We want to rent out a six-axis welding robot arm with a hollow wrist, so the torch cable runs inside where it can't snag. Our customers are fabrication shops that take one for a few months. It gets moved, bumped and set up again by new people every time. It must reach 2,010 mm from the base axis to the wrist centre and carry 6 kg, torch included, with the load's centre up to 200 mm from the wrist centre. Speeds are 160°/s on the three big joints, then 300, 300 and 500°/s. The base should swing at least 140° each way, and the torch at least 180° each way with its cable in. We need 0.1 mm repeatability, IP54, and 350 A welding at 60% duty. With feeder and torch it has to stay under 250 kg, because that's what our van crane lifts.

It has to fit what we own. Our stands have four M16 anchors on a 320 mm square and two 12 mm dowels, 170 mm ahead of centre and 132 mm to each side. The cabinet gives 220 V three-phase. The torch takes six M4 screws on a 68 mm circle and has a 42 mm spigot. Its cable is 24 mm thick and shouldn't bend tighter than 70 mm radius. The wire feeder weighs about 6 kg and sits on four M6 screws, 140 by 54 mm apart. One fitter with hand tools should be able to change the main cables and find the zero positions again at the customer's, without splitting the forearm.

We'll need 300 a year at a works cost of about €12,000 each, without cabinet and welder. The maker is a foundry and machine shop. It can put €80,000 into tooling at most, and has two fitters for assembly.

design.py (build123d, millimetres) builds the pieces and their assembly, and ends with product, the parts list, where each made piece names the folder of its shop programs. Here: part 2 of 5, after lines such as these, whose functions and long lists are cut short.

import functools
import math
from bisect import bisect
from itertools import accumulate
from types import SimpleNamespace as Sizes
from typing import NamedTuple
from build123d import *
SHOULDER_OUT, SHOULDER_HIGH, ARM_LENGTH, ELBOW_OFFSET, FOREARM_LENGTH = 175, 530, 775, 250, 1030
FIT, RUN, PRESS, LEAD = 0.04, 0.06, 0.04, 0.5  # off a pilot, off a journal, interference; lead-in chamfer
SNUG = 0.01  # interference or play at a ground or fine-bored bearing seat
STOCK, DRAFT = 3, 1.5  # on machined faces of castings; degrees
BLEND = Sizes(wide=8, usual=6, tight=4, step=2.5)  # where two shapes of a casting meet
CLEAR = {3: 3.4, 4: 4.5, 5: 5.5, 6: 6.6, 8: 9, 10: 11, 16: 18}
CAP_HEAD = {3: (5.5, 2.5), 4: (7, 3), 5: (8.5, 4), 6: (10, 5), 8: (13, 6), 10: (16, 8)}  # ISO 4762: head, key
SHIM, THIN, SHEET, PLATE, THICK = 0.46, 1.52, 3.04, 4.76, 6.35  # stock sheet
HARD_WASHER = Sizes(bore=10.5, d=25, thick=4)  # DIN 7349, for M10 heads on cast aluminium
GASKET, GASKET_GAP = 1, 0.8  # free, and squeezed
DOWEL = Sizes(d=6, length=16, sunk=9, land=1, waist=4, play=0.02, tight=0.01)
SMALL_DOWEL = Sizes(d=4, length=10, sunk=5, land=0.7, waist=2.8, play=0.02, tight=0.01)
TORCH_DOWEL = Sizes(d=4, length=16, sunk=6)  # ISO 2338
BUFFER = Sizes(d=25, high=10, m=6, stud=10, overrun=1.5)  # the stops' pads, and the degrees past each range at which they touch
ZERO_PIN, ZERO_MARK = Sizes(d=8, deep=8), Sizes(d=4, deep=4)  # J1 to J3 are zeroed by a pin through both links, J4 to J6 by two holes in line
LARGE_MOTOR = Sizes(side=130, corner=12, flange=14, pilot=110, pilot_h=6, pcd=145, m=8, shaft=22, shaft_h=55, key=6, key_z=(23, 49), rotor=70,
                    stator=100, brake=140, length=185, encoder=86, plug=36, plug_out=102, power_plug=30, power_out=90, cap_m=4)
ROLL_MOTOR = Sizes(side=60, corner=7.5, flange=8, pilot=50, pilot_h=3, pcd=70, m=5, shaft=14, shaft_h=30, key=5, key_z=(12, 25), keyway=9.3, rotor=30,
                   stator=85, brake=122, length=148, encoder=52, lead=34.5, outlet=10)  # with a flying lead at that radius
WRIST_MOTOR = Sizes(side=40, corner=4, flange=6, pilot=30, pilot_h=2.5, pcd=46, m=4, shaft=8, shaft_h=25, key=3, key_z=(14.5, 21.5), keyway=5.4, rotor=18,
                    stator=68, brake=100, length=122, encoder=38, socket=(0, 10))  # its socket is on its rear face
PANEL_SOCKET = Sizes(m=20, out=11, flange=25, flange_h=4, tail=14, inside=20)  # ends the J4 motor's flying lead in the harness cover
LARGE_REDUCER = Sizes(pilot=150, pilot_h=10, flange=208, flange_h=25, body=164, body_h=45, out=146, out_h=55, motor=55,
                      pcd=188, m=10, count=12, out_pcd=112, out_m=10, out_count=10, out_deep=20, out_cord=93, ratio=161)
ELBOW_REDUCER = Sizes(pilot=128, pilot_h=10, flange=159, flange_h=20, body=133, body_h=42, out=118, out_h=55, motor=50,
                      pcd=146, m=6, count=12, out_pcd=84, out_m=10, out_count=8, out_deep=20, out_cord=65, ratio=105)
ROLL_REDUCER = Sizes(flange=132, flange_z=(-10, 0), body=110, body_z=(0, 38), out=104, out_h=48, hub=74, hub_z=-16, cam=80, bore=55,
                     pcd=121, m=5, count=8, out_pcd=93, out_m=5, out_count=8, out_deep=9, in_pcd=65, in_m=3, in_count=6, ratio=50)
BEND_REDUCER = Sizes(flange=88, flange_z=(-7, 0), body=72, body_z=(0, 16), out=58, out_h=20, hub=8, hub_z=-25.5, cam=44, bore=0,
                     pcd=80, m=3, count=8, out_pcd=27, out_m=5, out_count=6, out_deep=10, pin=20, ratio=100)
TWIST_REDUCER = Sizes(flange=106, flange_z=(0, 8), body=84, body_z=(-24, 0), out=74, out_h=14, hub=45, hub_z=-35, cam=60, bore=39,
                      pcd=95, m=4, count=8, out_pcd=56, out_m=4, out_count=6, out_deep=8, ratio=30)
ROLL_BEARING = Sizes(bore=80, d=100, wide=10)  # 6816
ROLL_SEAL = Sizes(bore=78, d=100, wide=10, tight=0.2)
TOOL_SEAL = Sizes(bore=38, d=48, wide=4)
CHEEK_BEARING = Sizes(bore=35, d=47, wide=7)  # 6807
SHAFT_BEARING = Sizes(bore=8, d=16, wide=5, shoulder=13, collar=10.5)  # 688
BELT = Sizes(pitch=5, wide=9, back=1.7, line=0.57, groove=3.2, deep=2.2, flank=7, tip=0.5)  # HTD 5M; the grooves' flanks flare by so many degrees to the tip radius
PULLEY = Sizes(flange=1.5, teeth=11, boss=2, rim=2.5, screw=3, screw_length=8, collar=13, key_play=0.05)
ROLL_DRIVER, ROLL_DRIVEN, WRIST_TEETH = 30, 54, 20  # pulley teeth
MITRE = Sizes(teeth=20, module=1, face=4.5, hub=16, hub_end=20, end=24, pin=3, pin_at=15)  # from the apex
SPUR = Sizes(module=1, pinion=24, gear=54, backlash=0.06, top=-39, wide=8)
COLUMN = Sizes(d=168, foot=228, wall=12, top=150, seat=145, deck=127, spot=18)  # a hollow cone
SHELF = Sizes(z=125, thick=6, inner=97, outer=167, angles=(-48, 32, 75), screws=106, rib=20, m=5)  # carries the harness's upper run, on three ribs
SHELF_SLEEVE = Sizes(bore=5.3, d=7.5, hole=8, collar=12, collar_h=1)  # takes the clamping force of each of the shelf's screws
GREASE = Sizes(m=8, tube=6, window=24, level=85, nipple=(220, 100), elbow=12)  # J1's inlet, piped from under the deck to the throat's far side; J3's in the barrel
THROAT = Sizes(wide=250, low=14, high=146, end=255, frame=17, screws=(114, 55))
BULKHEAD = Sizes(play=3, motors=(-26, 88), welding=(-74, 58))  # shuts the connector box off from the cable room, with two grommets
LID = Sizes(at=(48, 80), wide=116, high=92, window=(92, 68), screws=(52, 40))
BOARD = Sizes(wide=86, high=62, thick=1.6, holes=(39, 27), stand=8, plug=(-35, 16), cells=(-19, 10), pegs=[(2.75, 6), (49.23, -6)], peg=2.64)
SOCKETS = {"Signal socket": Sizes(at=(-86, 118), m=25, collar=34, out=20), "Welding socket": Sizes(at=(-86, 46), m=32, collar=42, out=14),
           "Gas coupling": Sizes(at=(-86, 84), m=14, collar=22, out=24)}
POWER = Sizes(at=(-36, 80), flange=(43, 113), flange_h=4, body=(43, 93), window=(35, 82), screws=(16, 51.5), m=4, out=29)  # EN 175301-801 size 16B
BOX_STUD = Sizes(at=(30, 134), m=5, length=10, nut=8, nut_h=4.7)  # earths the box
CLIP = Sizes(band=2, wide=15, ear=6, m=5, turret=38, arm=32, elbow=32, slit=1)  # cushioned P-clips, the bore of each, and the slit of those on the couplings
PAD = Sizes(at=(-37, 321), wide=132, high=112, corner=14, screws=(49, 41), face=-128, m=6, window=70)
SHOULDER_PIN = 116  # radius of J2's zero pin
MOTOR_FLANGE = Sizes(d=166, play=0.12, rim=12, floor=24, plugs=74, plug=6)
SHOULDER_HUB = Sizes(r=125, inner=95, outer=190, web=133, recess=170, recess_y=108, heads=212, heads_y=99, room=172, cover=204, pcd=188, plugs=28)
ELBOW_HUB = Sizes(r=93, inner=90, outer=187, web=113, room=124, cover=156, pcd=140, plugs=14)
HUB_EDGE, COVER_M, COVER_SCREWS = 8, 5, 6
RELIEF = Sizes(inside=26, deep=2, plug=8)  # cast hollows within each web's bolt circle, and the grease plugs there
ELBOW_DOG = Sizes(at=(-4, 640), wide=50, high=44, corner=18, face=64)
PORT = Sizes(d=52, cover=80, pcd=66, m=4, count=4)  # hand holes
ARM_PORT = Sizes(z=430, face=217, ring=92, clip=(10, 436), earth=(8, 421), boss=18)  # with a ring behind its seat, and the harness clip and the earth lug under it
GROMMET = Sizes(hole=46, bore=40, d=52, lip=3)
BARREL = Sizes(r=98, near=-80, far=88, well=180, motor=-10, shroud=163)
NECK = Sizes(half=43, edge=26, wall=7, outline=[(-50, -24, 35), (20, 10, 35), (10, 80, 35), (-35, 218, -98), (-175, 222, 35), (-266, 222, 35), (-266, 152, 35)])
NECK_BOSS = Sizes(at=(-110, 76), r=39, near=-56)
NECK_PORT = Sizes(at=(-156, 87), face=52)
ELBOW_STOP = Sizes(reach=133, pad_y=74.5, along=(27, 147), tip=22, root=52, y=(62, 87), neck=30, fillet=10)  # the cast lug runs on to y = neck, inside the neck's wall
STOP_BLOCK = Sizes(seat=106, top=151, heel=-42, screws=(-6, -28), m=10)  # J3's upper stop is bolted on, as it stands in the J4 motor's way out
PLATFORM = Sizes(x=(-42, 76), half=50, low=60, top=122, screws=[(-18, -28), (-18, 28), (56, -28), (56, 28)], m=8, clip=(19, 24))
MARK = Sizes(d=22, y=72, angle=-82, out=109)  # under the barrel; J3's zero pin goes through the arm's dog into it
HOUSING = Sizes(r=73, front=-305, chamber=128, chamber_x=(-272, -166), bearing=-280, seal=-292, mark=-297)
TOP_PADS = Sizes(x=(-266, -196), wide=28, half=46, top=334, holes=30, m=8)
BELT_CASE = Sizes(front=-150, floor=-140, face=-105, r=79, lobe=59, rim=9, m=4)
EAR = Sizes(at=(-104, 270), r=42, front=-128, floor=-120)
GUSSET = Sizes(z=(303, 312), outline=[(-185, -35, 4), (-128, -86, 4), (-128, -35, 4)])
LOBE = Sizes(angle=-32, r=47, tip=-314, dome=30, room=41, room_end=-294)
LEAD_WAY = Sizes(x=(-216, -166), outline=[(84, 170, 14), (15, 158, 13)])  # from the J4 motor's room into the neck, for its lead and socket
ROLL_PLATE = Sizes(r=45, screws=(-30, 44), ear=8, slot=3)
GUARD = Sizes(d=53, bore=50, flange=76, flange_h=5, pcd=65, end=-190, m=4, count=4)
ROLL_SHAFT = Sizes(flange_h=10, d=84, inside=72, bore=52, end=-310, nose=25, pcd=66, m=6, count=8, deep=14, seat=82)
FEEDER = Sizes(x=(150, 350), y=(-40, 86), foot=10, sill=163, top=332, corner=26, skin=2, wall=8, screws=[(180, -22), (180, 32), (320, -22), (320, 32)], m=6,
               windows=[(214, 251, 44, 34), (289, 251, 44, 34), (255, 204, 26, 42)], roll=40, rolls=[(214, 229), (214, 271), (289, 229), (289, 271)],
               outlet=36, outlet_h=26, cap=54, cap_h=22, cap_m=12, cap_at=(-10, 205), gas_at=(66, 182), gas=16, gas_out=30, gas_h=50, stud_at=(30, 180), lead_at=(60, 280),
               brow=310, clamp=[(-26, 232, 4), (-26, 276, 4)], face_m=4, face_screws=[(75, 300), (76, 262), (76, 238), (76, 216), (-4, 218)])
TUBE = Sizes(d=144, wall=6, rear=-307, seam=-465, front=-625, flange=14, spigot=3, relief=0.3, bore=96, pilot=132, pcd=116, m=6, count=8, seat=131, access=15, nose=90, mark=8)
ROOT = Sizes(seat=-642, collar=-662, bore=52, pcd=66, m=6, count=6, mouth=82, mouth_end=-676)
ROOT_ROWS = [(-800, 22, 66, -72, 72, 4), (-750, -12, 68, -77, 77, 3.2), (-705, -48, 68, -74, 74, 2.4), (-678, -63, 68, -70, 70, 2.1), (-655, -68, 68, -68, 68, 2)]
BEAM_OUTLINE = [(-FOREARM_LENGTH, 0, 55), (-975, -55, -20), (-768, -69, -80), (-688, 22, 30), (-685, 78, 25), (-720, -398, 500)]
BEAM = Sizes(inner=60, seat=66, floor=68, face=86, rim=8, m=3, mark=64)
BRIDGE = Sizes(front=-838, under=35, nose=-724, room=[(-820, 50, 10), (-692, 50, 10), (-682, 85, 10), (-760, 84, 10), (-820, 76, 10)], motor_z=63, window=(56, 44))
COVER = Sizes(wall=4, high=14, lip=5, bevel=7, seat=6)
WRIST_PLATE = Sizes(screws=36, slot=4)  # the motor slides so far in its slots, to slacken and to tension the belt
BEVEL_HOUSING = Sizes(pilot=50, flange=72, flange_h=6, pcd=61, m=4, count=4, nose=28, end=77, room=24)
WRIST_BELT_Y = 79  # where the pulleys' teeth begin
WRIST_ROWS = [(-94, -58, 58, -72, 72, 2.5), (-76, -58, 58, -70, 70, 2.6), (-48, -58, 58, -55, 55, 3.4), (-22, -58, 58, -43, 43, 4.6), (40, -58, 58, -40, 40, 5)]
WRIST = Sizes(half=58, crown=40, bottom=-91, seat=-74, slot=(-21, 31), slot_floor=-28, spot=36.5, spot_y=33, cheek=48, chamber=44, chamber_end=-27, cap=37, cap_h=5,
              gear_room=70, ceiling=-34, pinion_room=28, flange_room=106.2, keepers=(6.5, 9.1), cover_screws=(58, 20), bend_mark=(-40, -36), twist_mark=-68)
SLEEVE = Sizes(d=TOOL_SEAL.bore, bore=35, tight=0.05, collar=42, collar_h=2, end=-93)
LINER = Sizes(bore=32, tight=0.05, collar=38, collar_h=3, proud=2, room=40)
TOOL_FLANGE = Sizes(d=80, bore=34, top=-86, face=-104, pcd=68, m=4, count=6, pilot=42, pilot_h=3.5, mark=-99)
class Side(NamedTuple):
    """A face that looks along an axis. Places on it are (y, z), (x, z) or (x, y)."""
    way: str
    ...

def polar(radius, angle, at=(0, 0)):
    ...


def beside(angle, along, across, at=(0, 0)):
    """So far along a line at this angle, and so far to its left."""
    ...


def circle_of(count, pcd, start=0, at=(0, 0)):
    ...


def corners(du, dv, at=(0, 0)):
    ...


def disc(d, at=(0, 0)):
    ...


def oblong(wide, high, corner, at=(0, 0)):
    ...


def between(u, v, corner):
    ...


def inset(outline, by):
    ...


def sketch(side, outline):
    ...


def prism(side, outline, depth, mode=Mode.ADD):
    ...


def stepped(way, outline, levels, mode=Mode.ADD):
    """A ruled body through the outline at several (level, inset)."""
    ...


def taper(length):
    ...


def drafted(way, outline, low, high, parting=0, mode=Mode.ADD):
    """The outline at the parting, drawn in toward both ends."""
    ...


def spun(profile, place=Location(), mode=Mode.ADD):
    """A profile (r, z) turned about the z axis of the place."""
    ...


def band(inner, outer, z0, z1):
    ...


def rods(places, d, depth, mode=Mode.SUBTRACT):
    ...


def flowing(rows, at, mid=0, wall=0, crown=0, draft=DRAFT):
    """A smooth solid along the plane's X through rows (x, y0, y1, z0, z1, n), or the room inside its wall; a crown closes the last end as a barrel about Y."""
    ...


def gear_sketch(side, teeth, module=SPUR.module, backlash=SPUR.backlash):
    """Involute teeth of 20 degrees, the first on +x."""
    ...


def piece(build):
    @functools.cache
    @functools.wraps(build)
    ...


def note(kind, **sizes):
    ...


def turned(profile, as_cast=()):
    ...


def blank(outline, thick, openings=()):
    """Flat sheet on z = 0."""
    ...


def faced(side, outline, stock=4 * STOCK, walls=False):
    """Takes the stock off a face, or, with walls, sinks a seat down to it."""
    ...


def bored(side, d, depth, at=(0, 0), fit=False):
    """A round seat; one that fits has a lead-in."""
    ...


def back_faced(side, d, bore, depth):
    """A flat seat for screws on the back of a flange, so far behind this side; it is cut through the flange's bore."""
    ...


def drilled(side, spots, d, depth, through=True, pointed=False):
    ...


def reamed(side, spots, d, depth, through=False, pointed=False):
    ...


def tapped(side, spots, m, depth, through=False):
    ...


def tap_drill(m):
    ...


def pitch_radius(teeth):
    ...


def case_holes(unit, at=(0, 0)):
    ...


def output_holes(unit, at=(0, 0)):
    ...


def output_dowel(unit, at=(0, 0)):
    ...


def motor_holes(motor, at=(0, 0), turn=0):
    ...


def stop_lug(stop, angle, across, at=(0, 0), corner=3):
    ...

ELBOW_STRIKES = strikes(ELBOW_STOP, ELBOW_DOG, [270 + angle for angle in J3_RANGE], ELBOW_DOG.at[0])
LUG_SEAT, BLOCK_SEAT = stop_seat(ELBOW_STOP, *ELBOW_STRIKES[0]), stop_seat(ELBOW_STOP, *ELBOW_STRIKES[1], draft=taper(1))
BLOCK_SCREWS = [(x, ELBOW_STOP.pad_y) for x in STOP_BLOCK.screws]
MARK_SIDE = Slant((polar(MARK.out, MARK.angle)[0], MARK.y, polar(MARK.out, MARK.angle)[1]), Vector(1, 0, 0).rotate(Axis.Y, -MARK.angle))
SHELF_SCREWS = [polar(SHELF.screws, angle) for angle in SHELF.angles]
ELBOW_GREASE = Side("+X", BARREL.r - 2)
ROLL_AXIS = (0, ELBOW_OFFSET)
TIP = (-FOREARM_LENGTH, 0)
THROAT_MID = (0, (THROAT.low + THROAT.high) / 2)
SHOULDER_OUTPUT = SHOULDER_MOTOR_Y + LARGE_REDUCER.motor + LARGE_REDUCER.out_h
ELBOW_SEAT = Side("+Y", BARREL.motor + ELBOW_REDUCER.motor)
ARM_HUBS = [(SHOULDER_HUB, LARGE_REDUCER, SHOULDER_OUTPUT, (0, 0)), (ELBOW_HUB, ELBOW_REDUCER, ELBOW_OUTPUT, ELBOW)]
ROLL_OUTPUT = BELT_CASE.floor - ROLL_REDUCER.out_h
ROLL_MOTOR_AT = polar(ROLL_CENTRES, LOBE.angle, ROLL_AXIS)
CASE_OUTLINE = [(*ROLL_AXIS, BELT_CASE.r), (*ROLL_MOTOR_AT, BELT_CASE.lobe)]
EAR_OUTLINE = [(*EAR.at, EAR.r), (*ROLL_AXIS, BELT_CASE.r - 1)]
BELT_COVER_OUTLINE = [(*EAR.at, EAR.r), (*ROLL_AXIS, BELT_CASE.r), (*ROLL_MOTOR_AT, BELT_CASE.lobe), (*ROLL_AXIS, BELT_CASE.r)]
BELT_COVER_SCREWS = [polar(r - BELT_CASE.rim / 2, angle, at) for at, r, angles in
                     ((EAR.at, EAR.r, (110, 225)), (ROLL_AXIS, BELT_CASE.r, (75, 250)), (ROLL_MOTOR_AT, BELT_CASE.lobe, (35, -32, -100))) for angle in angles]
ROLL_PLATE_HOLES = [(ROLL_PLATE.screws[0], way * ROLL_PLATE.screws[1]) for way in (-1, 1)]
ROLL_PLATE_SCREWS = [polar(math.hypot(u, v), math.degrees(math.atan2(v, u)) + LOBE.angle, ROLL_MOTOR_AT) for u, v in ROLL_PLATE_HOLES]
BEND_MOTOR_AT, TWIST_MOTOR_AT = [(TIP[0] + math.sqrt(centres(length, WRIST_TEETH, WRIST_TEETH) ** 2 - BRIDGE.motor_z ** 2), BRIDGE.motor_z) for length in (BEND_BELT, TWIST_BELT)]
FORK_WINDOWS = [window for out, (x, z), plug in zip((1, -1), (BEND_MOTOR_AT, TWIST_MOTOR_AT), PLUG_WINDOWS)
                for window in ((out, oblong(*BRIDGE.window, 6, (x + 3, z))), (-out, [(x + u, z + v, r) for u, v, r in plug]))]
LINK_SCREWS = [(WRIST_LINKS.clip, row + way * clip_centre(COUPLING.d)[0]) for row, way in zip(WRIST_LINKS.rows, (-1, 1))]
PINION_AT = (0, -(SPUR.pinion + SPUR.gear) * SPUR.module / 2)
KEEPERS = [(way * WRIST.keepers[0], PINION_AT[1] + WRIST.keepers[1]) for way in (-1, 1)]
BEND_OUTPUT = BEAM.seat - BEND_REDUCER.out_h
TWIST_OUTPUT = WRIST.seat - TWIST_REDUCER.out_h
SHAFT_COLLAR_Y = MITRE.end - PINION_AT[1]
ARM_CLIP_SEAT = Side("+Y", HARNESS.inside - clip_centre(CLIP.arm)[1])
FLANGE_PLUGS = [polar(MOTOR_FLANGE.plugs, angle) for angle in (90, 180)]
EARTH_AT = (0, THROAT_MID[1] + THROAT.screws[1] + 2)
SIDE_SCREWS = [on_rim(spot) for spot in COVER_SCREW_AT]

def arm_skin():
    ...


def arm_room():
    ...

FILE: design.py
@functools.cache
def arm_recess():
    with BuildPart() as recess:
        stepped("+Y", disc(LARGE_REDUCER.out - 2 * STOCK), [(SHOULDER_HUB.inner - STOCK - 1, -9), (SHOULDER_OUTPUT - STOCK, 0)])
        for hub, unit, output, at in ARM_HUBS:
            stepped("+Y", disc(unit.out_pcd - RELIEF.inside, at), [(hub.inner - STOCK - 1, -1), (output + RELIEF.deep, 2)])
    return recess.part


def grease_holes(hub, at):
    """Where a reducer's old grease leaves, on its output side. The new goes in on the motor's side."""
    return circle_of(2, 2 * hub.plugs, 0, at)


@piece
def make_lower_arm():
    with BuildPart() as arm:
        add(arm_skin())
        add([arm_room(), arm_recess()], mode=Mode.SUBTRACT)
        for hub, unit, output, at in ARM_HUBS:
            inner, seat, outer = Side("-Y", hub.inner), Side("-Y", output), Side("+Y", hub.outer)
            faced(inner, disc(2 * hub.r + 2, at))
            if hub is SHOULDER_HUB:
                reamed(inner, [(SHOULDER_PIN, 0)], ZERO_PIN.d, ZERO_PIN.deep)
                bored(inner, hub.heads, hub.heads_y - hub.inner)  # clears the heads of the reducer's case screws
                bored(Side("-Y", hub.heads_y), hub.recess, hub.recess_y - hub.heads_y)
                inner = Side("-Y", hub.recess_y)
            bored(inner, unit.out, output - inner.at, at, fit=True)
            drilled(seat, output_holes(unit, at), CLEAR[unit.out_m], hub.web + STOCK - output)
            reamed(seat, output_dowel(unit, at), DOWEL.d, DOWEL.sunk)
            faced(outer, disc(2 * hub.r - HUB_EDGE, at))
            bored(Side("+Y", hub.web + STOCK + 1), unit.out_pcd + HARD_WASHER.d + 3, STOCK + 1, at)
            tapped(outer, circle_of(COVER_SCREWS, hub.pcd, 0, at), COVER_M, 10)
            tapped(Side("+Y", hub.web - RELIEF.deep), grease_holes(hub, at), RELIEF.plug, hub.web - output - 2 * RELIEF.deep, through=True)
        port = Side("+Y", ARM_PORT.face)
        faced(port, disc(PORT.cover + 1, (0, ARM_PORT.z)), walls=True)
        tapped(port, circle_of(PORT.count, PORT.pcd, 45, (0, ARM_PORT.z)), PORT.m, 9)
        tapped(ARM_CLIP_SEAT, [ARM_PORT.clip, ARM_PORT.earth], CLIP.m, 10)
        reamed(Side("+Z", ELBOW_DOG.at[1] + ELBOW_DOG.high / 2 + 1), [(0, MARK.y)], ZERO_PIN.d, ELBOW_DOG.high + 2, through=True)
    return arm.part


# ================================================================ elbow housing
def neck(wall):
    with BuildPart() as slab:
        half, edge = NECK.half - wall, NECK.edge - wall
        drafted("+Y", inset(NECK.outline, wall), -half, half)
        fillet([e for e in slab.edges() if abs(abs(e.center().Y) - half) < 1e-3], edge)
    return slab.part


def elbow_lug():
    """J3's lower stop. It stands on the barrel and on the neck; its face has a fillet into the barrel, and its back runs out on it."""
    stop, (angle, across), inside = ELBOW_STOP, ELBOW_STRIKES[0], BARREL.r - 4
    *back, tip, _ = stop_lug(stop, angle, across)
    foot = beside(angle, math.sqrt((inside + stop.fillet) ** 2 - (across + stop.fillet) ** 2), across + stop.fillet)
    heel = polar(inside - 4, math.degrees(math.atan2(foot[1], foot[0])) + 3)
    prism(Side("+Y", stop.y[1]), [*back, tip, (*foot, -stop.fillet), (*heel, 3)], stop.y[1] - stop.neck)


@functools.cache
def elbow_skin():
    with BuildPart() as elbow:
        add(neck(0))
        drafted("+Y", disc(2 * BARREL.r), BARREL.near - STOCK, BARREL.far + STOCK)
        fillet(elbow.edges(Select.NEW), BLEND.wide)
        drafted("+Y", between(PLATFORM.x, (PLATFORM.low, PLATFORM.top + STOCK + 1), 8), -PLATFORM.half, PLATFORM.half)
        stepped("+Y", disc(2 * NECK_BOSS.r, NECK_BOSS.at), [(NECK_BOSS.near, 2), (NECK_BOSS.near + 2, 0), (-20, -1.5)])
        stepped("+Y", disc(PORT.cover, NECK_PORT.at), [(NECK.half - 12, -1), (NECK_PORT.face + STOCK, 0)])
        prism(Side("+X", BELT_CASE.face), disc(2 * HOUSING.r, ROLL_AXIS), BELT_CASE.face - HOUSING.front + STOCK)
        fillet(elbow.edges(Select.NEW), BLEND.usual)
        for x in TOP_PADS.x:
            drafted("+Y", [(x - 16, TOP_PADS.top - 45, 6), (x + 16, TOP_PADS.top - 45, 6), (x + TOP_PADS.wide / 2 - 6, TOP_PADS.top - 4, 6), (x - TOP_PADS.wide / 2 + 6, TOP_PADS.top - 4, 6)], -TOP_PADS.half, TOP_PADS.half)
            fillet(elbow.edges(Select.NEW), BLEND.tight)
        prism(Side("+X", BELT_CASE.face + STOCK), CASE_OUTLINE, BELT_CASE.face + STOCK - BELT_CASE.front)
        prism(Side("+X", BELT_CASE.face + STOCK), EAR_OUTLINE, BELT_CASE.face + STOCK - EAR.front)
        fillet([e for e in elbow.edges(Select.NEW) if abs(e.center().X - EAR.front) < 0.1], BLEND.wide)
        prism(Side("+Z", GUSSET.z[1]), GUSSET.outline, GUSSET.z[1] - GUSSET.z[0])
        with BuildPart(mode=Mode.PRIVATE) as lobe:
            prism(Side("+X", BELT_CASE.front + 1), disc(2 * LOBE.r, ROLL_MOTOR_AT), BELT_CASE.front + 1 - LOBE.tip)
            fillet(lobe.edges().sort_by(Axis.X)[0], LOBE.dome)
        add(lobe.part)
        rods(Side("+X", BELT_CASE.front + 1).places(ROLL_PLATE_SCREWS), 14, 9, Mode.ADD)
        prism(Side("+X", BELT_CASE.front + 1), [(*ROLL_MOTOR_AT, LOBE.r - 6), (15, 200, 40), (12, 160, 22)], BELT_CASE.front + 1 - LOBE.tip - LOBE.dome - 8)
        rods([MARK_SIDE.place()], MARK.d, 20, Mode.ADD)
        elbow_lug()
        prism(Side("+Y", ELBOW_STOP.y[1]), between((STOP_BLOCK.heel - 2, 14), (BARREL.r - 24, STOP_BLOCK.seat + STOCK), 3), ELBOW_STOP.y[1] - ELBOW_STOP.y[0])
    return elbow.part


@functools.cache
def elbow_rooms():
    """The neck with its hand hole and the way to the J4 motor; the barrel's well and bore; the roll shaft's chamber with the belt and motor rooms."""
    with BuildPart() as hollow:
        add(neck(NECK.wall))
        prism(Side("+Y", 60), disc(2 * BARREL.r - 4), 120, Mode.SUBTRACT)
        prism(Side("+X", 0), disc(2 * HOUSING.r - 2, ROLL_AXIS), 400, Mode.SUBTRACT)
        prism(Side("+X", 0), inset(CASE_OUTLINE, 1), -BELT_CASE.front, Mode.SUBTRACT)
        prism(Side("+Y", 60), between((PLATFORM.x[0], 120), (0, 200), 5), 120, Mode.SUBTRACT)
        prism(Side("+Y", NECK_PORT.face + 4), disc(PORT.d, NECK_PORT.at), 30)
        prism(Side("+X", LEAD_WAY.x[1]), LEAD_WAY.outline, LEAD_WAY.x[1] - LEAD_WAY.x[0])
    with BuildPart() as well:
        pilot, shroud = LARGE_MOTOR.pilot / 2 - STOCK, BARREL.shroud / 2 - STOCK
        spun([(0, BARREL.near - 4), (BARREL.well / 2 + 1, BARREL.near - 4), (BARREL.well / 2 - 0.5, BARREL.motor - STOCK), (pilot, BARREL.motor - STOCK), (pilot, ELBOW_SEAT.at + STOCK),
              (shroud, ELBOW_SEAT.at + STOCK), (shroud, BARREL.far + 4), (0, BARREL.far + 4)], Side("+Y", 0).place())
    with BuildPart() as roll:
        front, rear = HOUSING.chamber_x
        narrow, wide, big = ROLL_BEARING.d / 2 - STOCK, HOUSING.chamber / 2, ROLL_REDUCER.body / 2 - STOCK
        spun([(0, HOUSING.front - 4), (narrow, HOUSING.front - 4), (narrow, front - 4), (narrow + 6, front), (wide - 5, front), (wide, front + 5), (wide, rear - 5), (wide - 5, rear), (big, rear), (big, BELT_CASE.floor + 5), (0, BELT_CASE.floor + 5)],
             Side("+X", 0).place(*ROLL_AXIS))
        prism(Side("+X", BELT_CASE.face + 4), inset(CASE_OUTLINE, BELT_CASE.rim), BELT_CASE.face + 4 - BELT_CASE.floor - STOCK)
        prism(Side("+X", BELT_CASE.face + 4), inset(EAR_OUTLINE, BELT_CASE.rim + 1), BELT_CASE.face + 4 - EAR.floor)
        prism(Side("+X", BELT_CASE.floor + 5), disc(2 * LOBE.room, ROLL_MOTOR_AT), BELT_CASE.floor + 5 - LOBE.room_end)
    return hollow.part, well.part, roll.part


@piece
def make_elbow_housing():
    with BuildPart() as elbow:
        add(elbow_skin())
        add(elbow_rooms(), mode=Mode.SUBTRACT)
        far, motor = Side("+Y", BARREL.far), Side("-Y", BARREL.motor)
        faced(far, disc(2 * BARREL.r))
        bored(far, BARREL.shroud, BARREL.far - ELBOW_SEAT.at)
        bored(ELBOW_SEAT, ELBOW_REDUCER.pilot, ELBOW_REDUCER.pilot_h + 2, fit=True)
        tapped(ELBOW_SEAT, case_holes(ELBOW_REDUCER), ELBOW_REDUCER.m, 13)
        port = Side("+Y", NECK_PORT.face)
        faced(port, disc(PORT.cover + 3, NECK_PORT.at), walls=True)
        tapped(port, circle_of(PORT.count, PORT.pcd, 45, NECK_PORT.at), PORT.m, 9)
        tapped(LUG_SEAT, [(0, 0)], BUFFER.m, BUFFER.stud + 1)
        pad = Side("+Z", STOP_BLOCK.seat)
        faced(pad, between((STOP_BLOCK.heel - 12, 26), (ELBOW_STOP.y[0] - 6, ELBOW_STOP.y[1] + 6), 10), STOCK + 1, walls=True)
        tapped(pad, BLOCK_SCREWS, STOP_BLOCK.m, 18)
        reamed(MARK_SIDE, [(0, 0)], ZERO_PIN.d, ZERO_PIN.deep)
        drilled(ELBOW_GREASE.sunk(-2), [(GREASE.elbow, 0)], COLUMN.spot, 2, through=False)
        drilled(ELBOW_GREASE, [(GREASE.elbow, 0)], tap_drill(GREASE.m), ELBOW_GREASE.at - LARGE_MOTOR.pilot / 2 + 1)
        tapped(ELBOW_GREASE, [(GREASE.elbow, 0)], GREASE.m, 12)
        faced(Side("-Y", BARREL.near), disc(2 * BARREL.r))
        bored(motor.sunk(-STOCK - 1), BARREL.well - 4, STOCK + 1)
        bored(motor, LARGE_MOTOR.pilot, ELBOW_REDUCER.motor - ELBOW_REDUCER.pilot_h - 2, fit=True)
        tapped(motor, motor_holes(LARGE_MOTOR), LARGE_MOTOR.m, 18)
        rear, floor, front = Side("+X", BELT_CASE.face), Side("+X", BELT_CASE.floor), Side("-X", HOUSING.front)
        faced(rear, inset(BELT_COVER_OUTLINE, -2))
        faced(floor, inset(CASE_OUTLINE, BELT_CASE.rim + 1), walls=True)
        bored(floor, ROLL_REDUCER.body, BELT_CASE.floor - HOUSING.chamber_x[1] + 1, ROLL_AXIS, fit=True)
        tapped(floor, case_holes(ROLL_REDUCER, ROLL_AXIS), ROLL_REDUCER.m, 12)
        tapped(floor, ROLL_PLATE_SCREWS, 5, 12)
        tapped(rear, BELT_COVER_SCREWS, BELT_CASE.m, 10)
        faced(front, disc(2 * HOUSING.r + 3, ROLL_AXIS), STOCK + 16, walls=True)
        bored(front, ROLL_BEARING.d, HOUSING.chamber_x[0] - HOUSING.front, ROLL_AXIS, fit=True)  # H7 and without a shoulder: the bearing's outer ring floats
        reamed(Side("+Z", ELBOW_OFFSET + HOUSING.r), [(HOUSING.mark, 0)], ZERO_MARK.d, ZERO_MARK.deep)
        top = Side("+Z", PLATFORM.top)
        faced(top, between((PLATFORM.x[0] - 2, PLATFORM.x[1] + 2), (-PLATFORM.half - 11, PLATFORM.half + 11), 10), STOCK + 2, walls=True)
        tapped(top, PLATFORM.screws, PLATFORM.m, 16)
        tapped(top, [PLATFORM.clip], CLIP.m, 12)
        tapped(Side("+Z", TOP_PADS.top + 2), [(x, way * TOP_PADS.holes) for x in TOP_PADS.x for way in (-1, 1)], TOP_PADS.m, 12)
    return elbow.part


@functools.cache
def block_casting():
    """In the elbow's frame."""
    (angle, across), corner = ELBOW_STRIKES[1], 2
    low, top = STOP_BLOCK.seat - STOCK + corner, STOP_BLOCK.top + STOCK - corner
    x, z = beside(angle, 0, across + corner)
    front = [(x + (level - z) / math.tan(math.radians(angle)), level, corner) for level in (low, top)]
    with BuildPart() as block:
        stepped("+Y", [*front, *[(STOP_BLOCK.heel + corner, level, corner) for level in (top, low)]], [(y, taper(1) * (y - ELBOW_STOP.pad_y)) for y in ELBOW_STOP.y])
    return block.part


@piece
def make_stop_block():
    with BuildPart() as block:
        add(block_casting())
        top = Side("+Z", STOP_BLOCK.top)
        for side in (Side("-Z", STOP_BLOCK.seat), top):
            faced(side, between((STOP_BLOCK.heel - 4, 36), (ELBOW_STOP.y[0] - 8, ELBOW_STOP.y[1] + 8), 2))
        drilled(top, BLOCK_SCREWS, CLEAR[STOP_BLOCK.m], STOP_BLOCK.top - STOP_BLOCK.seat)
        tapped(BLOCK_SEAT, [(0, 0)], BUFFER.m, BUFFER.stud + 1)
    return block.part


# ================================================================ forearm
def tube_profile(length, rear_bore, rear_pilot, front_bore, front_pilot):
    """A length of the forearm along z from its rear face: a recess behind, a spigot in front, a flange inside each end; and the cored room between the flanges,
    which leaves stock for the screws' seat on the rear one. Only the spigot's face bears, where the screws pass; the shoulder round it is relieved."""
    r, inside, spigot, flange, shoulder = TUBE.d / 2, TUBE.d / 2 - TUBE.wall, TUBE.spigot, TUBE.flange, length - TUBE.relief
    room = [(front_bore / 2, length - flange), (inside - 2, length - flange), (inside, length - flange - 2), (inside, flange + STOCK + 2), (inside - 2, flange + STOCK), (rear_bore / 2, flange + STOCK)]
    return [(rear_bore / 2, spigot), (rear_pilot / 2, spigot), (rear_pilot / 2, 0), (r, 0), (r, shoulder), ((front_pilot - FIT) / 2, shoulder), ((front_pilot - FIT) / 2, length + spigot),
            (front_bore / 2, length + spigot), *room], room


HUB_LENGTH, TUBE_LENGTH = TUBE.rear - TUBE.seam, TUBE.seam - TUBE.front
HUB_PROFILE = tube_profile(HUB_LENGTH, ROLL_SHAFT.bore, ROLL_SEAL.bore, TUBE.bore, TUBE.pilot)

TUBE_PROFILE = tube_profile(TUBE_LENGTH, TUBE.bore, TUBE.pilot, ROOT.bore, TUBE.nose)
SHAFT_HOLES, TUBE_HOLES, ROOT_HOLES = circle_of(ROLL_SHAFT.count, ROLL_SHAFT.pcd, 22.5), circle_of(TUBE.count, TUBE.pcd), circle_of(ROOT.count, ROOT.pcd)
SHAFT_DOWEL, TUBE_DOWEL, ROOT_DOWEL = [(ROLL_SHAFT.pcd / 2, 0)], [polar(TUBE.pcd / 2, 22.5)], [polar(ROOT.pcd / 2, 30)]


@piece
def make_forearm_hub():
    with BuildPart() as hub:
        turned(*HUB_PROFILE)
        rear, front = Side("-Z", TUBE.spigot), Side("+Z", HUB_LENGTH + TUBE.spigot)
        back_faced(rear, ROLL_SHAFT.seat, ROLL_SHAFT.bore, TUBE.flange - TUBE.spigot)
        drilled(rear, SHAFT_HOLES, CLEAR[ROLL_SHAFT.m], TUBE.flange - TUBE.spigot)
        reamed(rear, SHAFT_DOWEL, SMALL_DOWEL.d, 6)
        tapped(front, TUBE_HOLES, TUBE.m, TUBE.flange + TUBE.spigot, through=True)
        reamed(front, TUBE_DOWEL, DOWEL.d, DOWEL.sunk)
        reamed(Side("-Y", -TUBE.d / 2), [(0, TUBE.mark)], ZERO_MARK.d, ZERO_MARK.deep)
    return hub.part


@piece
def make_extension_tube():
    with BuildPart() as tube:
        turned(*TUBE_PROFILE)
        rear, front = Side("-Z", TUBE.spigot), Side("+Z", TUBE_LENGTH + TUBE.spigot)
        back_faced(rear, TUBE.seat, TUBE.bore, TUBE.flange - TUBE.spigot)
        drilled(rear, TUBE_HOLES, CLEAR[TUBE.m], TUBE.flange - TUBE.spigot)
        reamed(rear, TUBE_DOWEL, DOWEL.d, DOWEL.length - DOWEL.sunk + 0.5)
        drilled(front.sunk(TUBE.spigot), TUBE_HOLES, TUBE.access, TUBE.flange + 4)  # for the driver, and the wrist motors' leads
        tapped(front, ROOT_HOLES, ROOT.m, TUBE.flange + TUBE.spigot, through=True)
        reamed(front, ROOT_DOWEL, DOWEL.d, DOWEL.sunk)
    return tube.part


@functools.cache
def fork_skin():
    with BuildPart() as fork:
        drafted("+Y", inset(BEAM_OUTLINE, -taper(BEAM.face)), -BEAM.face - STOCK, BEAM.face + STOCK)
        add(flowing(ROOT_ROWS, Plane(origin=(0, 0, 0), x_dir=(1, 0, 0), z_dir=(0, -1, 0))))
        r = TUBE.d / 2
        spun([(0, ROOT.collar), (r - 3, ROOT.collar), (r, ROOT.collar + 5), (r, TUBE.front + STOCK), (0, TUBE.front + STOCK)], Side("+X", 0).place())
        for way in (-1, 1):
            stepped("+Y", inset(BEAM_OUTLINE, BEAM.rim), [(way * BEAM.floor, taper(BEAM.face - BEAM.floor)), (way * (BEAM.face + 4), -taper(4))], Mode.SUBTRACT)
    return fork.part


@functools.cache
def fork_rooms():
    """The gap between the beams with the conduit's tunnel, and the motors' room in the bridge."""
    with BuildPart() as gap:
        beyond, reach = TIP[0] - 90, 130
        prism(Side("+Y", BEAM.inner + 1), [(beyond, -reach, 5), (ROOT.seat, -reach, 5), (ROOT.seat, BRIDGE.under - 5, 5), (BRIDGE.front + 14, BRIDGE.under + 14, -14),
                                           (BRIDGE.front - 5, reach, 5), (beyond, reach, 5)], 2 * BEAM.inner + 2)
        prism(Side("+Z", reach + 10), [(beyond - 20, 5 - BEAM.inner, 5), (BRIDGE.nose, 0, BEAM.inner), (beyond - 20, BEAM.inner - 5, 5)], 2 * reach + 20, Mode.INTERSECT)
        spun([(0, ROOT.mouth_end - 12), (ROOT.mouth / 2 - 8, ROOT.mouth_end - 12), (ROOT.mouth / 2, ROOT.mouth_end), (ROOT.mouth / 2, ROOT.seat - STOCK), (ROOT.bore / 2 - STOCK, ROOT.seat - STOCK),
              (ROOT.bore / 2 - STOCK, TUBE.front + 4), (0, TUBE.front + 4)], Side("+X", 0).place())
    with BuildPart() as motors:
        prism(Side("+Y", BEAM.inner - 1), BRIDGE.room, 2 * BEAM.inner - 2)
        for out, outline in FORK_WINDOWS:
            prism(Side("+Y" if out > 0 else "-Y", out * (BEAM.floor + 1)), outline, 14)
    return gap.part, motors.part


def plate_outline(at=(0, 0), travel=0):
    """A wrist motor's plate: as high as the motor, with an ear at each end. With a travel, all that it sweeps."""
    half, ear = WRIST_MOTOR.side / 2 + 1, WRIST_PLATE.screws + (WRIST_PLATE.slot + travel) / 2
    body = oblong(2 * half + 4 + travel, 2 * half, 4, at)
    return [body[0], body[1], (at[0] + ear, at[1] - 6, 6), body[2], body[3], (at[0] - ear, at[1] - 6, 6)]


def plate_screws(at=(0, 0)):
    return [(at[0] + way * WRIST_PLATE.screws, at[1] - 6) for way in (-1, 1)]


@piece
def make_fork():
    with BuildPart() as fork:
        add(fork_skin())
        add(fork_rooms(), mode=Mode.SUBTRACT)
        for way, out, motor, seat_d, bore, holes, m in (("+Y", 1, BEND_MOTOR_AT, BEND_REDUCER.flange, BEND_REDUCER.body, case_holes(BEND_REDUCER, TIP), BEND_REDUCER.m),
                                                        ("-Y", -1, TWIST_MOTOR_AT, BEVEL_HOUSING.flange, BEVEL_HOUSING.pilot, circle_of(BEVEL_HOUSING.count, BEVEL_HOUSING.pcd, 45, TIP), BEVEL_HOUSING.m)):
            rim, seat, floor = Side(way, out * BEAM.face), Side(way, out * BEAM.seat), BEAM.seat - BEAM.inner
            faced(rim, inset(BEAM_OUTLINE, -2))
            tapped(rim, SIDE_SCREWS, BEAM.m, 8)
            bored(seat.sunk(-STOCK), seat_d + 2, STOCK, TIP)
            bored(seat, bore, floor + 1, TIP, fit=True)
            tapped(seat, holes, m, floor, through=True)
            faced(seat, inset(plate_outline(motor, WRIST_PLATE.slot), -1.5), STOCK, walls=True)
            tapped(seat, plate_screws(motor), 4, floor + 1, through=True)
        rear = Side("+X", TUBE.front)
        faced(rear, disc(TUBE.d + 2))
        bored(rear, TUBE.nose, TUBE.spigot, fit=True)
        rear = rear.sunk(TUBE.spigot)
        bored(rear, ROOT.bore, rear.at - ROOT.seat + STOCK + 1)
        back_faced(rear, ROOT.mouth, ROOT.bore, rear.at - ROOT.seat)
        drilled(rear, ROOT_HOLES, CLEAR[ROOT.m], rear.at - ROOT.seat)
        reamed(rear, [(y, -z) for y, z in ROOT_DOWEL], DOWEL.d, DOWEL.length - DOWEL.sunk + 0.5)
        drilled(Side("+X", TUBE.front), [(0, TUBE.pcd / 2)], TUBE.access, 60)  # the wrist motors' leads
        reamed(Side("-X", TIP[0] - BEAM_OUTLINE[0][2] - taper(BEAM.face)), [(-BEAM.mark, 0)], ZERO_MARK.d, ZERO_MARK.deep + taper(BEAM.mark))
    return fork.part


@functools.cache
def cover_casting(out):
    """A side cover on the far (1) or near (-1) beam; its joint face is y = 0."""
    with BuildPart() as cover:
        stepped("+Y", BEAM_OUTLINE, [(-out * STOCK, -taper(STOCK)), (out * COVER.lip, taper(COVER.lip)), (out * (COVER.high - 2.5), COVER.bevel / 2), (out * COVER.high, COVER.bevel + 1)])
        stepped("+Y", inset(BEAM_OUTLINE, BEAM.rim), [(-out * (STOCK + 1), -0.2), (out * (COVER.high - COVER.wall - 2), 0.3), (out * (COVER.high - COVER.wall), 2.3)], Mode.SUBTRACT)
    return cover.part


def side_cover(out):
    inner, outer = ("-Y", "+Y")[::out]
    with BuildPart() as cover:
        add(cover_casting(out))
        faced(Side(inner, 0), inset(BEAM_OUTLINE, -2))
        drilled(Side(outer, out * COVER.high), SIDE_SCREWS, CAP_HEAD[BEAM.m][0] + 0.5, COVER.high - COVER.seat, through=False)
        drilled(Side(outer, out * COVER.seat), SIDE_SCREWS, CLEAR[BEAM.m], COVER.seat)
    return cover.part


@piece
def make_far_cover():
    return side_cover(1)


@piece
def make_near_cover():
    return side_cover(-1)


# ================================================================ wrist
@functools.cache
def wrist_skin():
    return flowing(WRIST_ROWS, Plane(origin=(0, 0, 0), x_dir=(0, 0, 1), z_dir=(1, 0, 0)), crown=WRIST.crown)


@functools.cache
def wrist_room():
    """The conduit's slot between the cheeks, and the reducer's hollow."""
    with BuildPart() as room:
        prism(Side("+X", 90), between(WRIST.slot, (WRIST.slot_floor, 70), 6), 180)
        spun([(0, WRIST.bottom - 4), (TWIST_REDUCER.body / 2 - STOCK, WRIST.bottom - 4), (TWIST_REDUCER.body / 2 - STOCK, WRIST.seat + 20), (WRIST.gear_room / 2 - STOCK, WRIST.seat + 20),
              (WRIST.gear_room / 2 - STOCK, WRIST.ceiling - STOCK), (SLEEVE.d / 2 - STOCK, WRIST.ceiling - STOCK), (SLEEVE.d / 2 - STOCK, WRIST.slot_floor + 1), (0, WRIST.slot_floor + 1)])
        wide, narrow, step = WRIST.chamber / 2 - STOCK, WRIST.cap / 2 - STOCK, WRIST.chamber_end - STOCK
        spun([(0, -WRIST.half - 2), (wide, -WRIST.half - 2), (wide, step), (narrow, step), (narrow, WRIST.slot[0] + 1), (0, WRIST.slot[0] + 1)], Side("+Y", 0).place())
    return room.part


@piece
def make_wrist_body():
    with BuildPart() as wrist:
        add(wrist_skin())
        add(wrist_room(), mode=Mode.SUBTRACT)
        bottom, seat, ceiling = Side("-Z", WRIST.bottom), Side("-Z", WRIST.seat), Side("-Z", WRIST.ceiling)
        faced(bottom, oblong(150, 122, 40))
        bored(bottom, WRIST.flange_room, WRIST.seat - WRIST.bottom, fit=True)  # the reducer's O-ring seals here, below the pinion's way in
        bored(seat, TWIST_REDUCER.body, 1 - TWIST_REDUCER.body_z[0], fit=True)
        step = seat.sunk(1 - TWIST_REDUCER.body_z[0])
        bored(step, WRIST.gear_room, WRIST.ceiling - step.at)
        bored(seat, WRIST.pinion_room - 0.5, WRIST.ceiling - WRIST.seat, PINION_AT)
        bored(ceiling, SLEEVE.d, WRIST.slot_floor - WRIST.ceiling + 1, fit=True)
        drilled(ceiling, [PINION_AT], SHAFT_BEARING.shoulder, 14)
        bored(ceiling, SHAFT_BEARING.d - SNUG, 2 * SHAFT_BEARING.wide, PINION_AT, fit=True)
        tapped(ceiling, KEEPERS, 4, 7)
        tapped(seat, case_holes(TWIST_REDUCER), TWIST_REDUCER.m, 10)
        tapped(bottom, corners(*WRIST.cover_screws), 3, 7)
        cheek = Side("+Y", WRIST.cheek)
        faced(cheek, [(0, 0, BEND_REDUCER.body / 2 + 1), (40, 12, 12), (30, 42, 12), (-30, 42, 12), (-40, 12, 12)], WRIST.half - WRIST.cheek + 1, walls=True)
        bored(cheek, BEND_REDUCER.out, WRIST.cheek - BEND_OUTPUT, fit=True)
        drilled(Side("+Y", BEND_OUTPUT), output_holes(BEND_REDUCER), CLEAR[BEND_REDUCER.out_m], BEND_OUTPUT - WRIST.slot[1])
        reamed(Side("+Y", BEND_OUTPUT), output_dowel(BEND_REDUCER), DOWEL.d, DOWEL.sunk)
        reamed(Side("+Y", WRIST.half), [(0, WRIST.twist_mark)], ZERO_MARK.d, ZERO_MARK.deep)
        reamed(Side("-X", WRIST.bend_mark[0]), [(WRIST.bend_mark[1], 0)], ZERO_MARK.d, ZERO_MARK.deep, pointed=True)
        near = Side("-Y", -WRIST.half)
        bored(near.sunk(-1), CHEEK_BEARING.d - PRESS / 2, CHEEK_BEARING.wide + 1, fit=True)
        bored(near.sunk(CHEEK_BEARING.wide), WRIST.chamber, WRIST.chamber_end + WRIST.half - CHEEK_BEARING.wide)
        bored(Side("-Y", WRIST.chamber_end), WRIST.cap, WRIST.slot[0] - WRIST.chamber_end + 1, fit=True)
        bored(Side("-Y", WRIST.slot[1]), WRIST.spot, WRIST.spot_y - WRIST.slot[1])
    return wrist.part


# ================================================================ turned pieces
@piece
def make_motor_flange():
    """Centres a large motor on its reducer; z = 0 is the motor's face."""
    unit, top, pilot = LARGE_REDUCER, LARGE_REDUCER.motor, (MOTOR_FLANGE.d - MOTOR_FLANGE.play) / 2
    with BuildPart() as flange:
        turned([(LARGE_MOTOR.pilot / 2, 0), (pilot, 0), (pilot, top - MOTOR_FLANGE.rim), (unit.flange / 2, top - MOTOR_FLANGE.rim),
                (unit.flange / 2, top), (unit.pilot / 2, top), (unit.pilot / 2, MOTOR_FLANGE.floor), (LARGE_MOTOR.pilot / 2, MOTOR_FLANGE.floor)])
        drilled(Side("+Z", top), case_holes(unit), CLEAR[unit.m], MOTOR_FLANGE.rim)
        tapped(Side("-Z", 0), motor_holes(LARGE_MOTOR), LARGE_MOTOR.m, 18)
        drilled(Side("-Z", 0), FLANGE_PLUGS, tap_drill(MOTOR_FLANGE.plug), MOTOR_FLANGE.floor + 4, pointed=True)  # grease way and vent
        tapped(Side("-Z", 0), FLANGE_PLUGS, MOTOR_FLANGE.plug, 12)
    return flange.part


ROLL_JOURNAL = ROLL_BEARING.bore + SNUG  # the bearing passes over the seal's track without touching it


@piece
def make_roll_shaft():
    """z = 0 lies on the J4 reducer's output."""
    shaft, unit = ROLL_SHAFT, ROLL_REDUCER
    length, journal, track = ROLL_OUTPUT - shaft.end, ROLL_OUTPUT - HOUSING.bearing, ROLL_OUTPUT - HOUSING.seal - 1
    with BuildPart() as part:
        turned([(unit.cam / 2, 0), (unit.out / 2, 0), (unit.out / 2, shaft.flange_h), (shaft.d / 2, shaft.flange_h), (shaft.d / 2, journal), (ROLL_JOURNAL / 2, journal),
                (ROLL_JOURNAL / 2, track), ((ROLL_SEAL.bore - FIT) / 2, track), ((ROLL_SEAL.bore - FIT) / 2, length), (shaft.bore / 2, length),
                (shaft.bore / 2, length - shaft.nose), (shaft.inside / 2, length - shaft.nose), (shaft.inside / 2, TUBE.spigot), (unit.cam / 2, TUBE.spigot)])
        reamed(Side("-Z", 0), output_dowel(unit), SMALL_DOWEL.d, SMALL_DOWEL.sunk)
        drilled(Side("-Z", 0), output_holes(unit), CLEAR[unit.out_m], shaft.flange_h)
        tapped(Side("+Z", length), SHAFT_HOLES, shaft.m, shaft.deep)
        reamed(Side("+Z", length), SHAFT_DOWEL, SMALL_DOWEL.d, SMALL_DOWEL.sunk)
    return part.part


BELT_COVER_X = BELT_CASE.face + GASKET_GAP + PLATE


@piece
def make_guard_tube():
    """Keeps the conduit off the J4 reducer's fast input; z = 0 lies on the belt cover."""
    with BuildPart() as tube:
        turned([(GUARD.bore / 2, GUARD.end - BELT_COVER_X), (GUARD.d / 2, GUARD.end - BELT_COVER_X), (GUARD.d / 2, 0), (GUARD.flange / 2, 0), (GUARD.flange / 2, GUARD.flange_h),
                (GUARD.bore / 2 + 3, GUARD.flange_h), (GUARD.bore / 2, GUARD.flange_h - 3)])
        drilled(Side("+Z", GUARD.flange_h), circle_of(GUARD.count, GUARD.pcd, 45), CLEAR[GUARD.m], GUARD.flange_h)
    return tube.part


PULLEY_TOP = PULLEY.flange + PULLEY.teeth
PULLEY_SCREW_Z = PULLEY.flange + PULLEY.teeth / 2


def groove_arcs(teeth, off=0):
    """An HTD 5M groove on +x, from its -y side: tip radius, root and tip radius, each as start, middle, end and centre. off: so far into the groove."""
    tip, root, flank = pitch_radius(teeth) - BELT.line, BELT.groove / 2, BELT.flank
    middle = tip - BELT.deep + root
    across = root + BELT.tip - middle * math.sin(math.radians(flank))
    centre = beside(flank, math.sqrt((tip - BELT.tip) ** 2 - across ** 2), across)
    land = math.degrees(math.atan2(centre[1], centre[0]))
    corner = [polar(BELT.tip + off, angle, centre) for angle in (flank - 90, (flank - 90 + land) / 2, land)]
    return [[(u, -v) for u, v in (*corner[::-1], centre)], [*(polar(root - off, angle, (middle, 0)) for angle in (270 - flank, 180, 90 + flank)), (middle, 0)], [*corner, centre]]


def pulley_sketch(side, teeth):
    tip, edges = pitch_radius(teeth) - BELT.line, []
    for k in range(teeth):
        at = lambda spot, steps=0, k=k: side.point(*beside(360 * (k + steps) / teeth, *spot))
        before, root, after = groove_arcs(teeth)
        edges += [Edge.make_three_point_arc(*map(at, before[:3])), Edge.make_line(at(before[2]), at(root[0])), Edge.make_three_point_arc(*map(at, root[:3])),
                  Edge.make_line(at(root[2]), at(after[0])), Edge.make_three_point_arc(*map(at, after[:3])), Edge.make_three_point_arc(at(after[2]), at((tip, 0), 0.5), at(before[0], 1))]
    return Face(Wire(edges))


def pulley(teeth, bore, boss, recess=0):
    """An HTD 5M pulley with one flange; the two of a belt face opposite ways."""
    tip, end = pitch_radius(teeth) - BELT.line, PULLEY_TOP + PULLEY.boss
    inside = [(recess / 2, end), (recess / 2, PULLEY_TOP), (bore / 2, PULLEY_TOP)] if recess else [(bore / 2, end)]
    turned([(bore / 2, 0), (tip + PULLEY.rim, 0), (tip + PULLEY.rim, PULLEY.flange), (tip, PULLEY.flange), (tip, PULLEY_TOP), (boss / 2, PULLEY_TOP), (boss / 2, end), *inside])
    side = Side("+Z", PULLEY_TOP)
    extrude(sketch(side, disc(2 * (tip + PULLEY.rim))) - pulley_sketch(side, teeth), PULLEY.teeth, dir=(0, 0, -1), mode=Mode.SUBTRACT)
    note("grooves", teeth=teeth, tip=tip)
    if not recess:
        tapped(Side("+X", tip), [(0, PULLEY_SCREW_Z)], PULLEY.screw, tip - bore / 2 + 0.5, through=True)


def keyway(motor):
    """DIN 6885, sliding fit D10; the set screw bears on the key, and holds the pulley free of play."""
    end, half = PULLEY_TOP + PULLEY.boss, (motor.key + PULLEY.key_play) / 2
    prism(Side("+Z", end), between((0, motor.keyway), (-half, half), 0), end, Mode.SUBTRACT)


@piece
def make_wrist_pulley():
    with BuildPart() as part:
        pulley(WRIST_TEETH, WRIST_MOTOR.shaft, PULLEY.collar)
        keyway(WRIST_MOTOR)
    return part.part


@piece
def make_roll_motor_pulley():
    with BuildPart() as part:
        pulley(ROLL_DRIVER, ROLL_MOTOR.shaft, ROLL_MOTOR.shaft + 10)
        keyway(ROLL_MOTOR)
    return part.part


@piece
def make_roll_pulley():
    with BuildPart() as part:
        pulley(ROLL_DRIVEN, ROLL_REDUCER.bore, ROLL_REDUCER.hub + 5, ROLL_REDUCER.hub)
        drilled(Side("-Z", 0), circle_of(ROLL_REDUCER.in_count, ROLL_REDUCER.in_pcd), CLEAR[ROLL_REDUCER.in_m], PULLEY_TOP)
    return part.part


@piece
def make_bevel_housing():
    """Carries the cross shaft inside and the wrist's near cheek outside, whose bearing floats on it; z = 0 lies on the beam's seat."""
    h, b = BEVEL_HOUSING, SHAFT_BEARING
    cheek, collar, end = WRIST.half - BEAM.seat, SHAFT_COLLAR_Y - BEAM.seat, h.end - BEAM.seat
    start, wall = cheek - CHEEK_BEARING.wide, BEAM.inner - BEAM.seat
    journal, seat = (CHEEK_BEARING.bore - SNUG) / 2, (b.d - SNUG) / 2
    with BuildPart() as housing:
        turned([(h.room / 2, start), (journal, start), (journal, wall), ((h.pilot - FIT) / 2, wall),
                ((h.pilot - FIT) / 2, SHIM), (h.flange / 2, SHIM), (h.flange / 2, h.flange_h), (h.nose / 2, h.flange_h), (h.nose / 2, end), (seat, end), (seat, end - b.wide),
                (b.shoulder / 2, end - b.wide), (b.shoulder / 2, collar + b.wide), (seat, collar + b.wide), (seat, collar), (h.room / 2, collar)])
        drilled(Side("+Z", h.flange_h), circle_of(h.count, h.pcd, 45), CLEAR[h.m], h.flange_h - SHIM)
    return housing.part


SHAFT_START = 8  # of the cross shaft and the pinion shaft, from the mitre gears' apex
SHAFT_D = SHAFT_BEARING.bore - SNUG
DRIVEN_PULLEY_Y = WRIST_BELT_Y + PULLEY_TOP


CROSS_KEY_Z = DRIVEN_PULLEY_Y + PINION_AT[1] - PULLEY_SCREW_Z


def key_outline(z, play=0):
    """Of a wrist pulley's key, with its middle at z."""
    half = (WRIST_MOTOR.key_z[1] - WRIST_MOTOR.key_z[0]) / 2
    return [(0, z + way * half, (WRIST_MOTOR.key - play) / 2) for way in (-1, 1)]


def cross_hole(d):
    """For the spring pin of a mitre gear."""
    drilled(Side("+X", d / 2), [(0, MITRE.pin_at)], MITRE.pin, d)


@piece
def make_cross_shaft():
    """z = 0 is the mitre gears' apex."""
    end = DRIVEN_PULLEY_Y + PINION_AT[1]
    with BuildPart() as shaft:
        turned(band(0, SHAFT_D, SHAFT_START, end))
        cross_hole(SHAFT_BEARING.bore)
        faced(Side("+X", key_top(WRIST_MOTOR) - WRIST_MOTOR.key), key_outline(CROSS_KEY_Z), WRIST_MOTOR.key, walls=True)
    return shaft.part


@piece
def make_pinion_shaft():
    """z = 0 is the mitre gears' apex."""
    journal, collar, tip = SHAFT_D / 2, SHAFT_BEARING.collar / 2, (SPUR.pinion / 2 + 1) * SPUR.module
    start, end = -SPUR.top - 1, SPUR.wide - SPUR.top + 1
    with BuildPart() as shaft:
        turned([(0, SHAFT_START), (journal, SHAFT_START), (journal, -WRIST.ceiling), (collar, -WRIST.ceiling), (collar, start - 1), (collar + 1, start), (tip, start), (tip, end), (0, end)])
        cut_teeth(SPUR.pinion, start, end)
        cross_hole(SHAFT_BEARING.bore)
    return shaft.part


def cut_teeth(teeth, start, end):
    side = Side("+Z", end)
    extrude(sketch(side, disc((teeth + 4) * SPUR.module)) - gear_sketch(side, teeth), end - start, dir=(0, 0, -1), mode=Mode.SUBTRACT)
    note("hob", teeth=teeth, start=start, end=end)


@piece
def make_ring_gear():
    with BuildPart() as gear:
        turned(band(TWIST_REDUCER.hub, (SPUR.gear + 2) * SPUR.module, 0, SPUR.wide))
        cut_teeth(SPUR.gear, 0, SPUR.wide)
    return gear.part


@piece
def make_wrist_sleeve():
    """Stands in the J6 reducer's fast input and keeps the grease in: the tool flange's seal runs on its end. In the wrist's frame."""
    collar, bore = WRIST.ceiling - SLEEVE.collar_h, SLEEVE.bore / 2
    with BuildPart() as sleeve:
        turned([(bore, SLEEVE.end), (SLEEVE.d / 2, SLEEVE.end), (SLEEVE.d / 2, collar), (SLEEVE.collar / 2, collar), (SLEEVE.collar / 2, WRIST.ceiling),
                ((SLEEVE.d + SLEEVE.tight) / 2, WRIST.ceiling), ((SLEEVE.d + SLEEVE.tight) / 2, WRIST.slot_floor), (bore, WRIST.slot_floor)])
    return sleeve.part


@piece
def make_wrist_liner():
    """The conduit slides on it. Its collar lies between the sleeve's end and a step in the tool flange; in the wrist's frame."""
    bore, out, low, top = LINER.bore / 2, (SLEEVE.bore + LINER.tight) / 2, SLEEVE.end - LINER.collar_h, WRIST.slot_floor + LINER.proud
    with BuildPart() as liner:
        turned([(bore, low), (LINER.collar / 2, low), (LINER.collar / 2, SLEEVE.end), (out, SLEEVE.end), (out, top), (bore + 0.7, top), (bore, top - LINER.proud)])
    return liner.part


TOOL_HOLES, TOOL_DOWEL = circle_of(TOOL_FLANGE.count, TOOL_FLANGE.pcd), [polar(TOOL_FLANGE.pcd / 2, 15)]
TOOL_SEAT = 10  # under the heads of the tool flange's screws


@piece
def make_tool_flange():
    """z = 0 lies on the J6 reducer's output. The torch's mount is centred in the H7 recess and clocked by the dowel."""
    unit, rim, face = TWIST_REDUCER, TWIST_OUTPUT - TOOL_FLANGE.top, TWIST_OUTPUT - TOOL_FLANGE.face
    step = TWIST_OUTPUT - SLEEVE.end + LINER.collar_h + 0.5
    with BuildPart() as flange:
        turned([(TOOL_SEAL.d / 2, 0), (unit.out / 2, 0), (unit.out / 2, rim), (TOOL_FLANGE.d / 2, rim), (TOOL_FLANGE.d / 2, face), (TOOL_FLANGE.pilot / 2, face),
                (TOOL_FLANGE.pilot / 2, face - TOOL_FLANGE.pilot_h), (TOOL_FLANGE.bore / 2, face - TOOL_FLANGE.pilot_h), (TOOL_FLANGE.bore / 2, step), (LINER.room / 2, step), (LINER.room / 2, TOOL_SEAL.wide), (TOOL_SEAL.d / 2, TOOL_SEAL.wide)])
        drilled(Side("+Z", face), output_holes(unit), CAP_HEAD[unit.out_m][0] + 1, face - TOOL_SEAT, through=False)
        drilled(Side("+Z", TOOL_SEAT), output_holes(unit), CLEAR[unit.out_m], TOOL_SEAT)
        tapped(Side("+Z", face), TOOL_HOLES, TOOL_FLANGE.m, 10)
        reamed(Side("+Z", face), TOOL_DOWEL, TORCH_DOWEL.d, TORCH_DOWEL.sunk)
        reamed(Side("-Z", 0), output_dowel(unit), SMALL_DOWEL.d, SMALL_DOWEL.sunk, pointed=True)
        reamed(Side("-Y", -TOOL_FLANGE.d / 2), [(0, TWIST_OUTPUT - TOOL_FLANGE.mark)], ZERO_MARK.d, ZERO_MARK.deep, pointed=True)
    return flange.part


# ================================================================ sheet pieces
def holes(spots, d):
    return [disc(d, spot) for spot in spots]


def slots(spots, d, travel):
    return [[(u - travel / 2, v, d / 2), (u + travel / 2, v, d / 2)] for u, v in spots]


def flat_piece(outline, thick, openings):
    with BuildPart() as sheet:
        blank(outline, thick, openings)
    return sheet.part


@piece
def make_turret_plate():
    return flat_piece(oblong(PAD.wide, PAD.high, PAD.corner), PLATE, holes(corners(*PAD.screws), CLEAR[PAD.m]))


def hub_cover(hub):
    return flat_piece(disc(hub.cover), SHEET, [disc(GROMMET.hole), *holes(circle_of(COVER_SCREWS, hub.pcd), CLEAR[COVER_M])])


@piece
def make_shoulder_cover():
    return hub_cover(SHOULDER_HUB)


@piece
def make_elbow_cover():
    return hub_cover(ELBOW_HUB)


PORT_HOLES = circle_of(PORT.count, PORT.pcd, 45)


@piece
def make_access_cover():
    return flat_piece(disc(PORT.cover), SHEET, holes(PORT_HOLES, CLEAR[PORT.m]))


@piece
def make_harness_cover():
    return flat_piece(disc(PORT.cover), SHEET, [disc(PANEL_SOCKET.m + 0.5), *holes(PORT_HOLES, CLEAR[PORT.m])])


@piece
def make_belt_cover():
    with BuildPart() as cover:
        blank(BELT_COVER_OUTLINE, PLATE, [disc(GUARD.d + 0.5, ROLL_AXIS), *holes(BELT_COVER_SCREWS, CLEAR[BELT_CASE.m])])
        tapped(Side("+Z", PLATE), circle_of(GUARD.count, GUARD.pcd, 45, ROLL_AXIS), GUARD.m, PLATE, through=True)
        tapped(Side("+Z", PLATE), LINK_SCREWS, CLIP.m, PLATE, through=True)
    return cover.part


@piece
def make_belt_gasket():
    return flat_piece(BELT_COVER_OUTLINE, GASKET, [inset(BELT_COVER_OUTLINE, BELT_CASE.rim), *holes(BELT_COVER_SCREWS, CLEAR[BELT_CASE.m])])


@piece
def make_side_gasket():
    return flat_piece(BEAM_OUTLINE, GASKET, [inset(BEAM_OUTLINE, BEAM.rim), *holes(SIDE_SCREWS, CLEAR[BEAM.m])])


def motor_plate(motor, outline, thick, openings):
    with BuildPart() as plate:
        blank(outline, thick, [disc(motor.pilot + 0.3), *openings])
        tapped(Side("+Z", thick), motor_holes(motor), motor.m, thick, through=True)
    return plate.part


@piece
def make_roll_motor_plate():
    outline = [(0, 0, ROLL_PLATE.r), *[(*spot, ROLL_PLATE.ear + 2) for spot in ROLL_PLATE_HOLES[::-1]]]
    return motor_plate(ROLL_MOTOR, outline, THICK, slots(ROLL_PLATE_HOLES, CLEAR[5], ROLL_PLATE.slot))


@piece
def make_wrist_motor_plate():
    return motor_plate(WRIST_MOTOR, plate_outline(), PLATE, slots(plate_screws(), CLEAR[4], WRIST_PLATE.slot))


@piece
def make_wrist_cover():
    return flat_piece(oblong(143, 114, 52), SHEET, [disc(TOOL_FLANGE.d + 2), *holes(corners(*WRIST.cover_screws), CLEAR[3])])


@piece
def make_torch_insulator():
    return flat_piece(disc(TOOL_FLANGE.d + 2), SHEET, [disc(TOOL_FLANGE.pilot + 0.3), *holes(TOOL_HOLES, CLEAR[TOOL_FLANGE.m]), *holes(TOOL_DOWEL, TORCH_DOWEL.d + 0.3)])


@piece
def make_bevel_shim():
    """Chosen by its thickness at fitting, to set the mitre gears' backlash."""
    h = BEVEL_HOUSING
    return flat_piece(disc(h.flange), SHIM, [disc(h.pilot + 0.3), *holes(circle_of(h.count, h.pcd, 45), CLEAR[h.m])])


@piece
def make_cable_shelf():
    half = (SHELF.outer - SHELF.inner) / 2
    start, end = [(*polar(SHELF.outer - half + 1, angle), half) for angle in (SHELF.angles[0], SHELF.angles[-1])]
    return flat_piece([start, (0, 0, SHELF.outer), end, (0, 0, -SHELF.inner)], SHELF.thick, holes(SHELF_SCREWS, SHELF_SLEEVE.hole))


@piece
def make_bulkhead():
    outline = oblong(THROAT.wide - 2 * BULKHEAD.play, THROAT.high - THROAT.low - 2 * BULKHEAD.play, 4, THROAT_MID)
    return flat_piece(outline, SHEET, holes((BULKHEAD.motors, BULKHEAD.welding), GROMMET.hole) + holes([*corners(*THROAT.screws, THROAT_MID), EARTH_AT], CLEAR[5]))

FEEDER_BASE = between((FEEDER.x[0] + 14, FEEDER.x[1] - 14), (FEEDER.y[0] + 2, FEEDER.y[1] - 36), 6)


@piece
def make_feeder_insulator():
    return flat_piece(FEEDER_BASE, FEEDER.foot, holes(FEEDER.screws, CLEAR[FEEDER.m] + 1))


CLINCH_HOLE, STANDOFF_HOLE = 5.4, 4.2  # for M4 clinch nuts and M3 standoffs


@piece
def make_battery_lid():
    return flat_piece(oblong(LID.wide, LID.high, 6), THIN, [*holes(corners(*LID.screws), CLEAR[4]), *holes(corners(*BOARD.holes), STANDOFF_HOLE)])


@piece
def make_battery_board():
    pegs = [(BOARD.cells[0] + u, way * BOARD.cells[1] + v) for way in (-1, 1) for u, v in BOARD.pegs]  # of two AA cell holders
    return flat_piece(oblong(BOARD.wide, BOARD.high, 2), BOARD.thick, holes(corners(*BOARD.holes), 3.2) + holes(pegs, BOARD.peg))


def channel(way, span, across, web, legs, thick):
    """A bent U along an axis: its web's outer face lies at `web`, its legs end at `legs`. Inside radius: one thickness."""
    flip = (lambda u, v: (u, v)) if way == "+X" else (lambda u, v: (v, u))
    ends = sorted((web, legs - 3 * thick))
    outer = between(*flip(across, ends), 2 * thick)
    side = Side(way, span[1])
    cutoff = between(*flip((across[0] - 1, across[1] + 1), (ends[0] - 1, legs)), 0)
    extrude(sketch(side, outer) - sketch(side, inset(outer, thick)) - sketch(side, cutoff), span[1] - span[0], dir=-side.normal)


PANEL_OPENINGS = [oblong(*LID.window, 4, LID.at), *holes(corners(*LID.screws, LID.at), CLINCH_HOLE), *holes(corners(*THROAT.screws, THROAT_MID), CLEAR[5]),
                  *[disc(socket.m + 0.5, socket.at) for socket in SOCKETS.values()], disc(BOX_STUD.m, BOX_STUD.at),
                  oblong(*POWER.window, 2, POWER.at), *holes(corners(*POWER.screws, POWER.at), CLINCH_HOLE)]
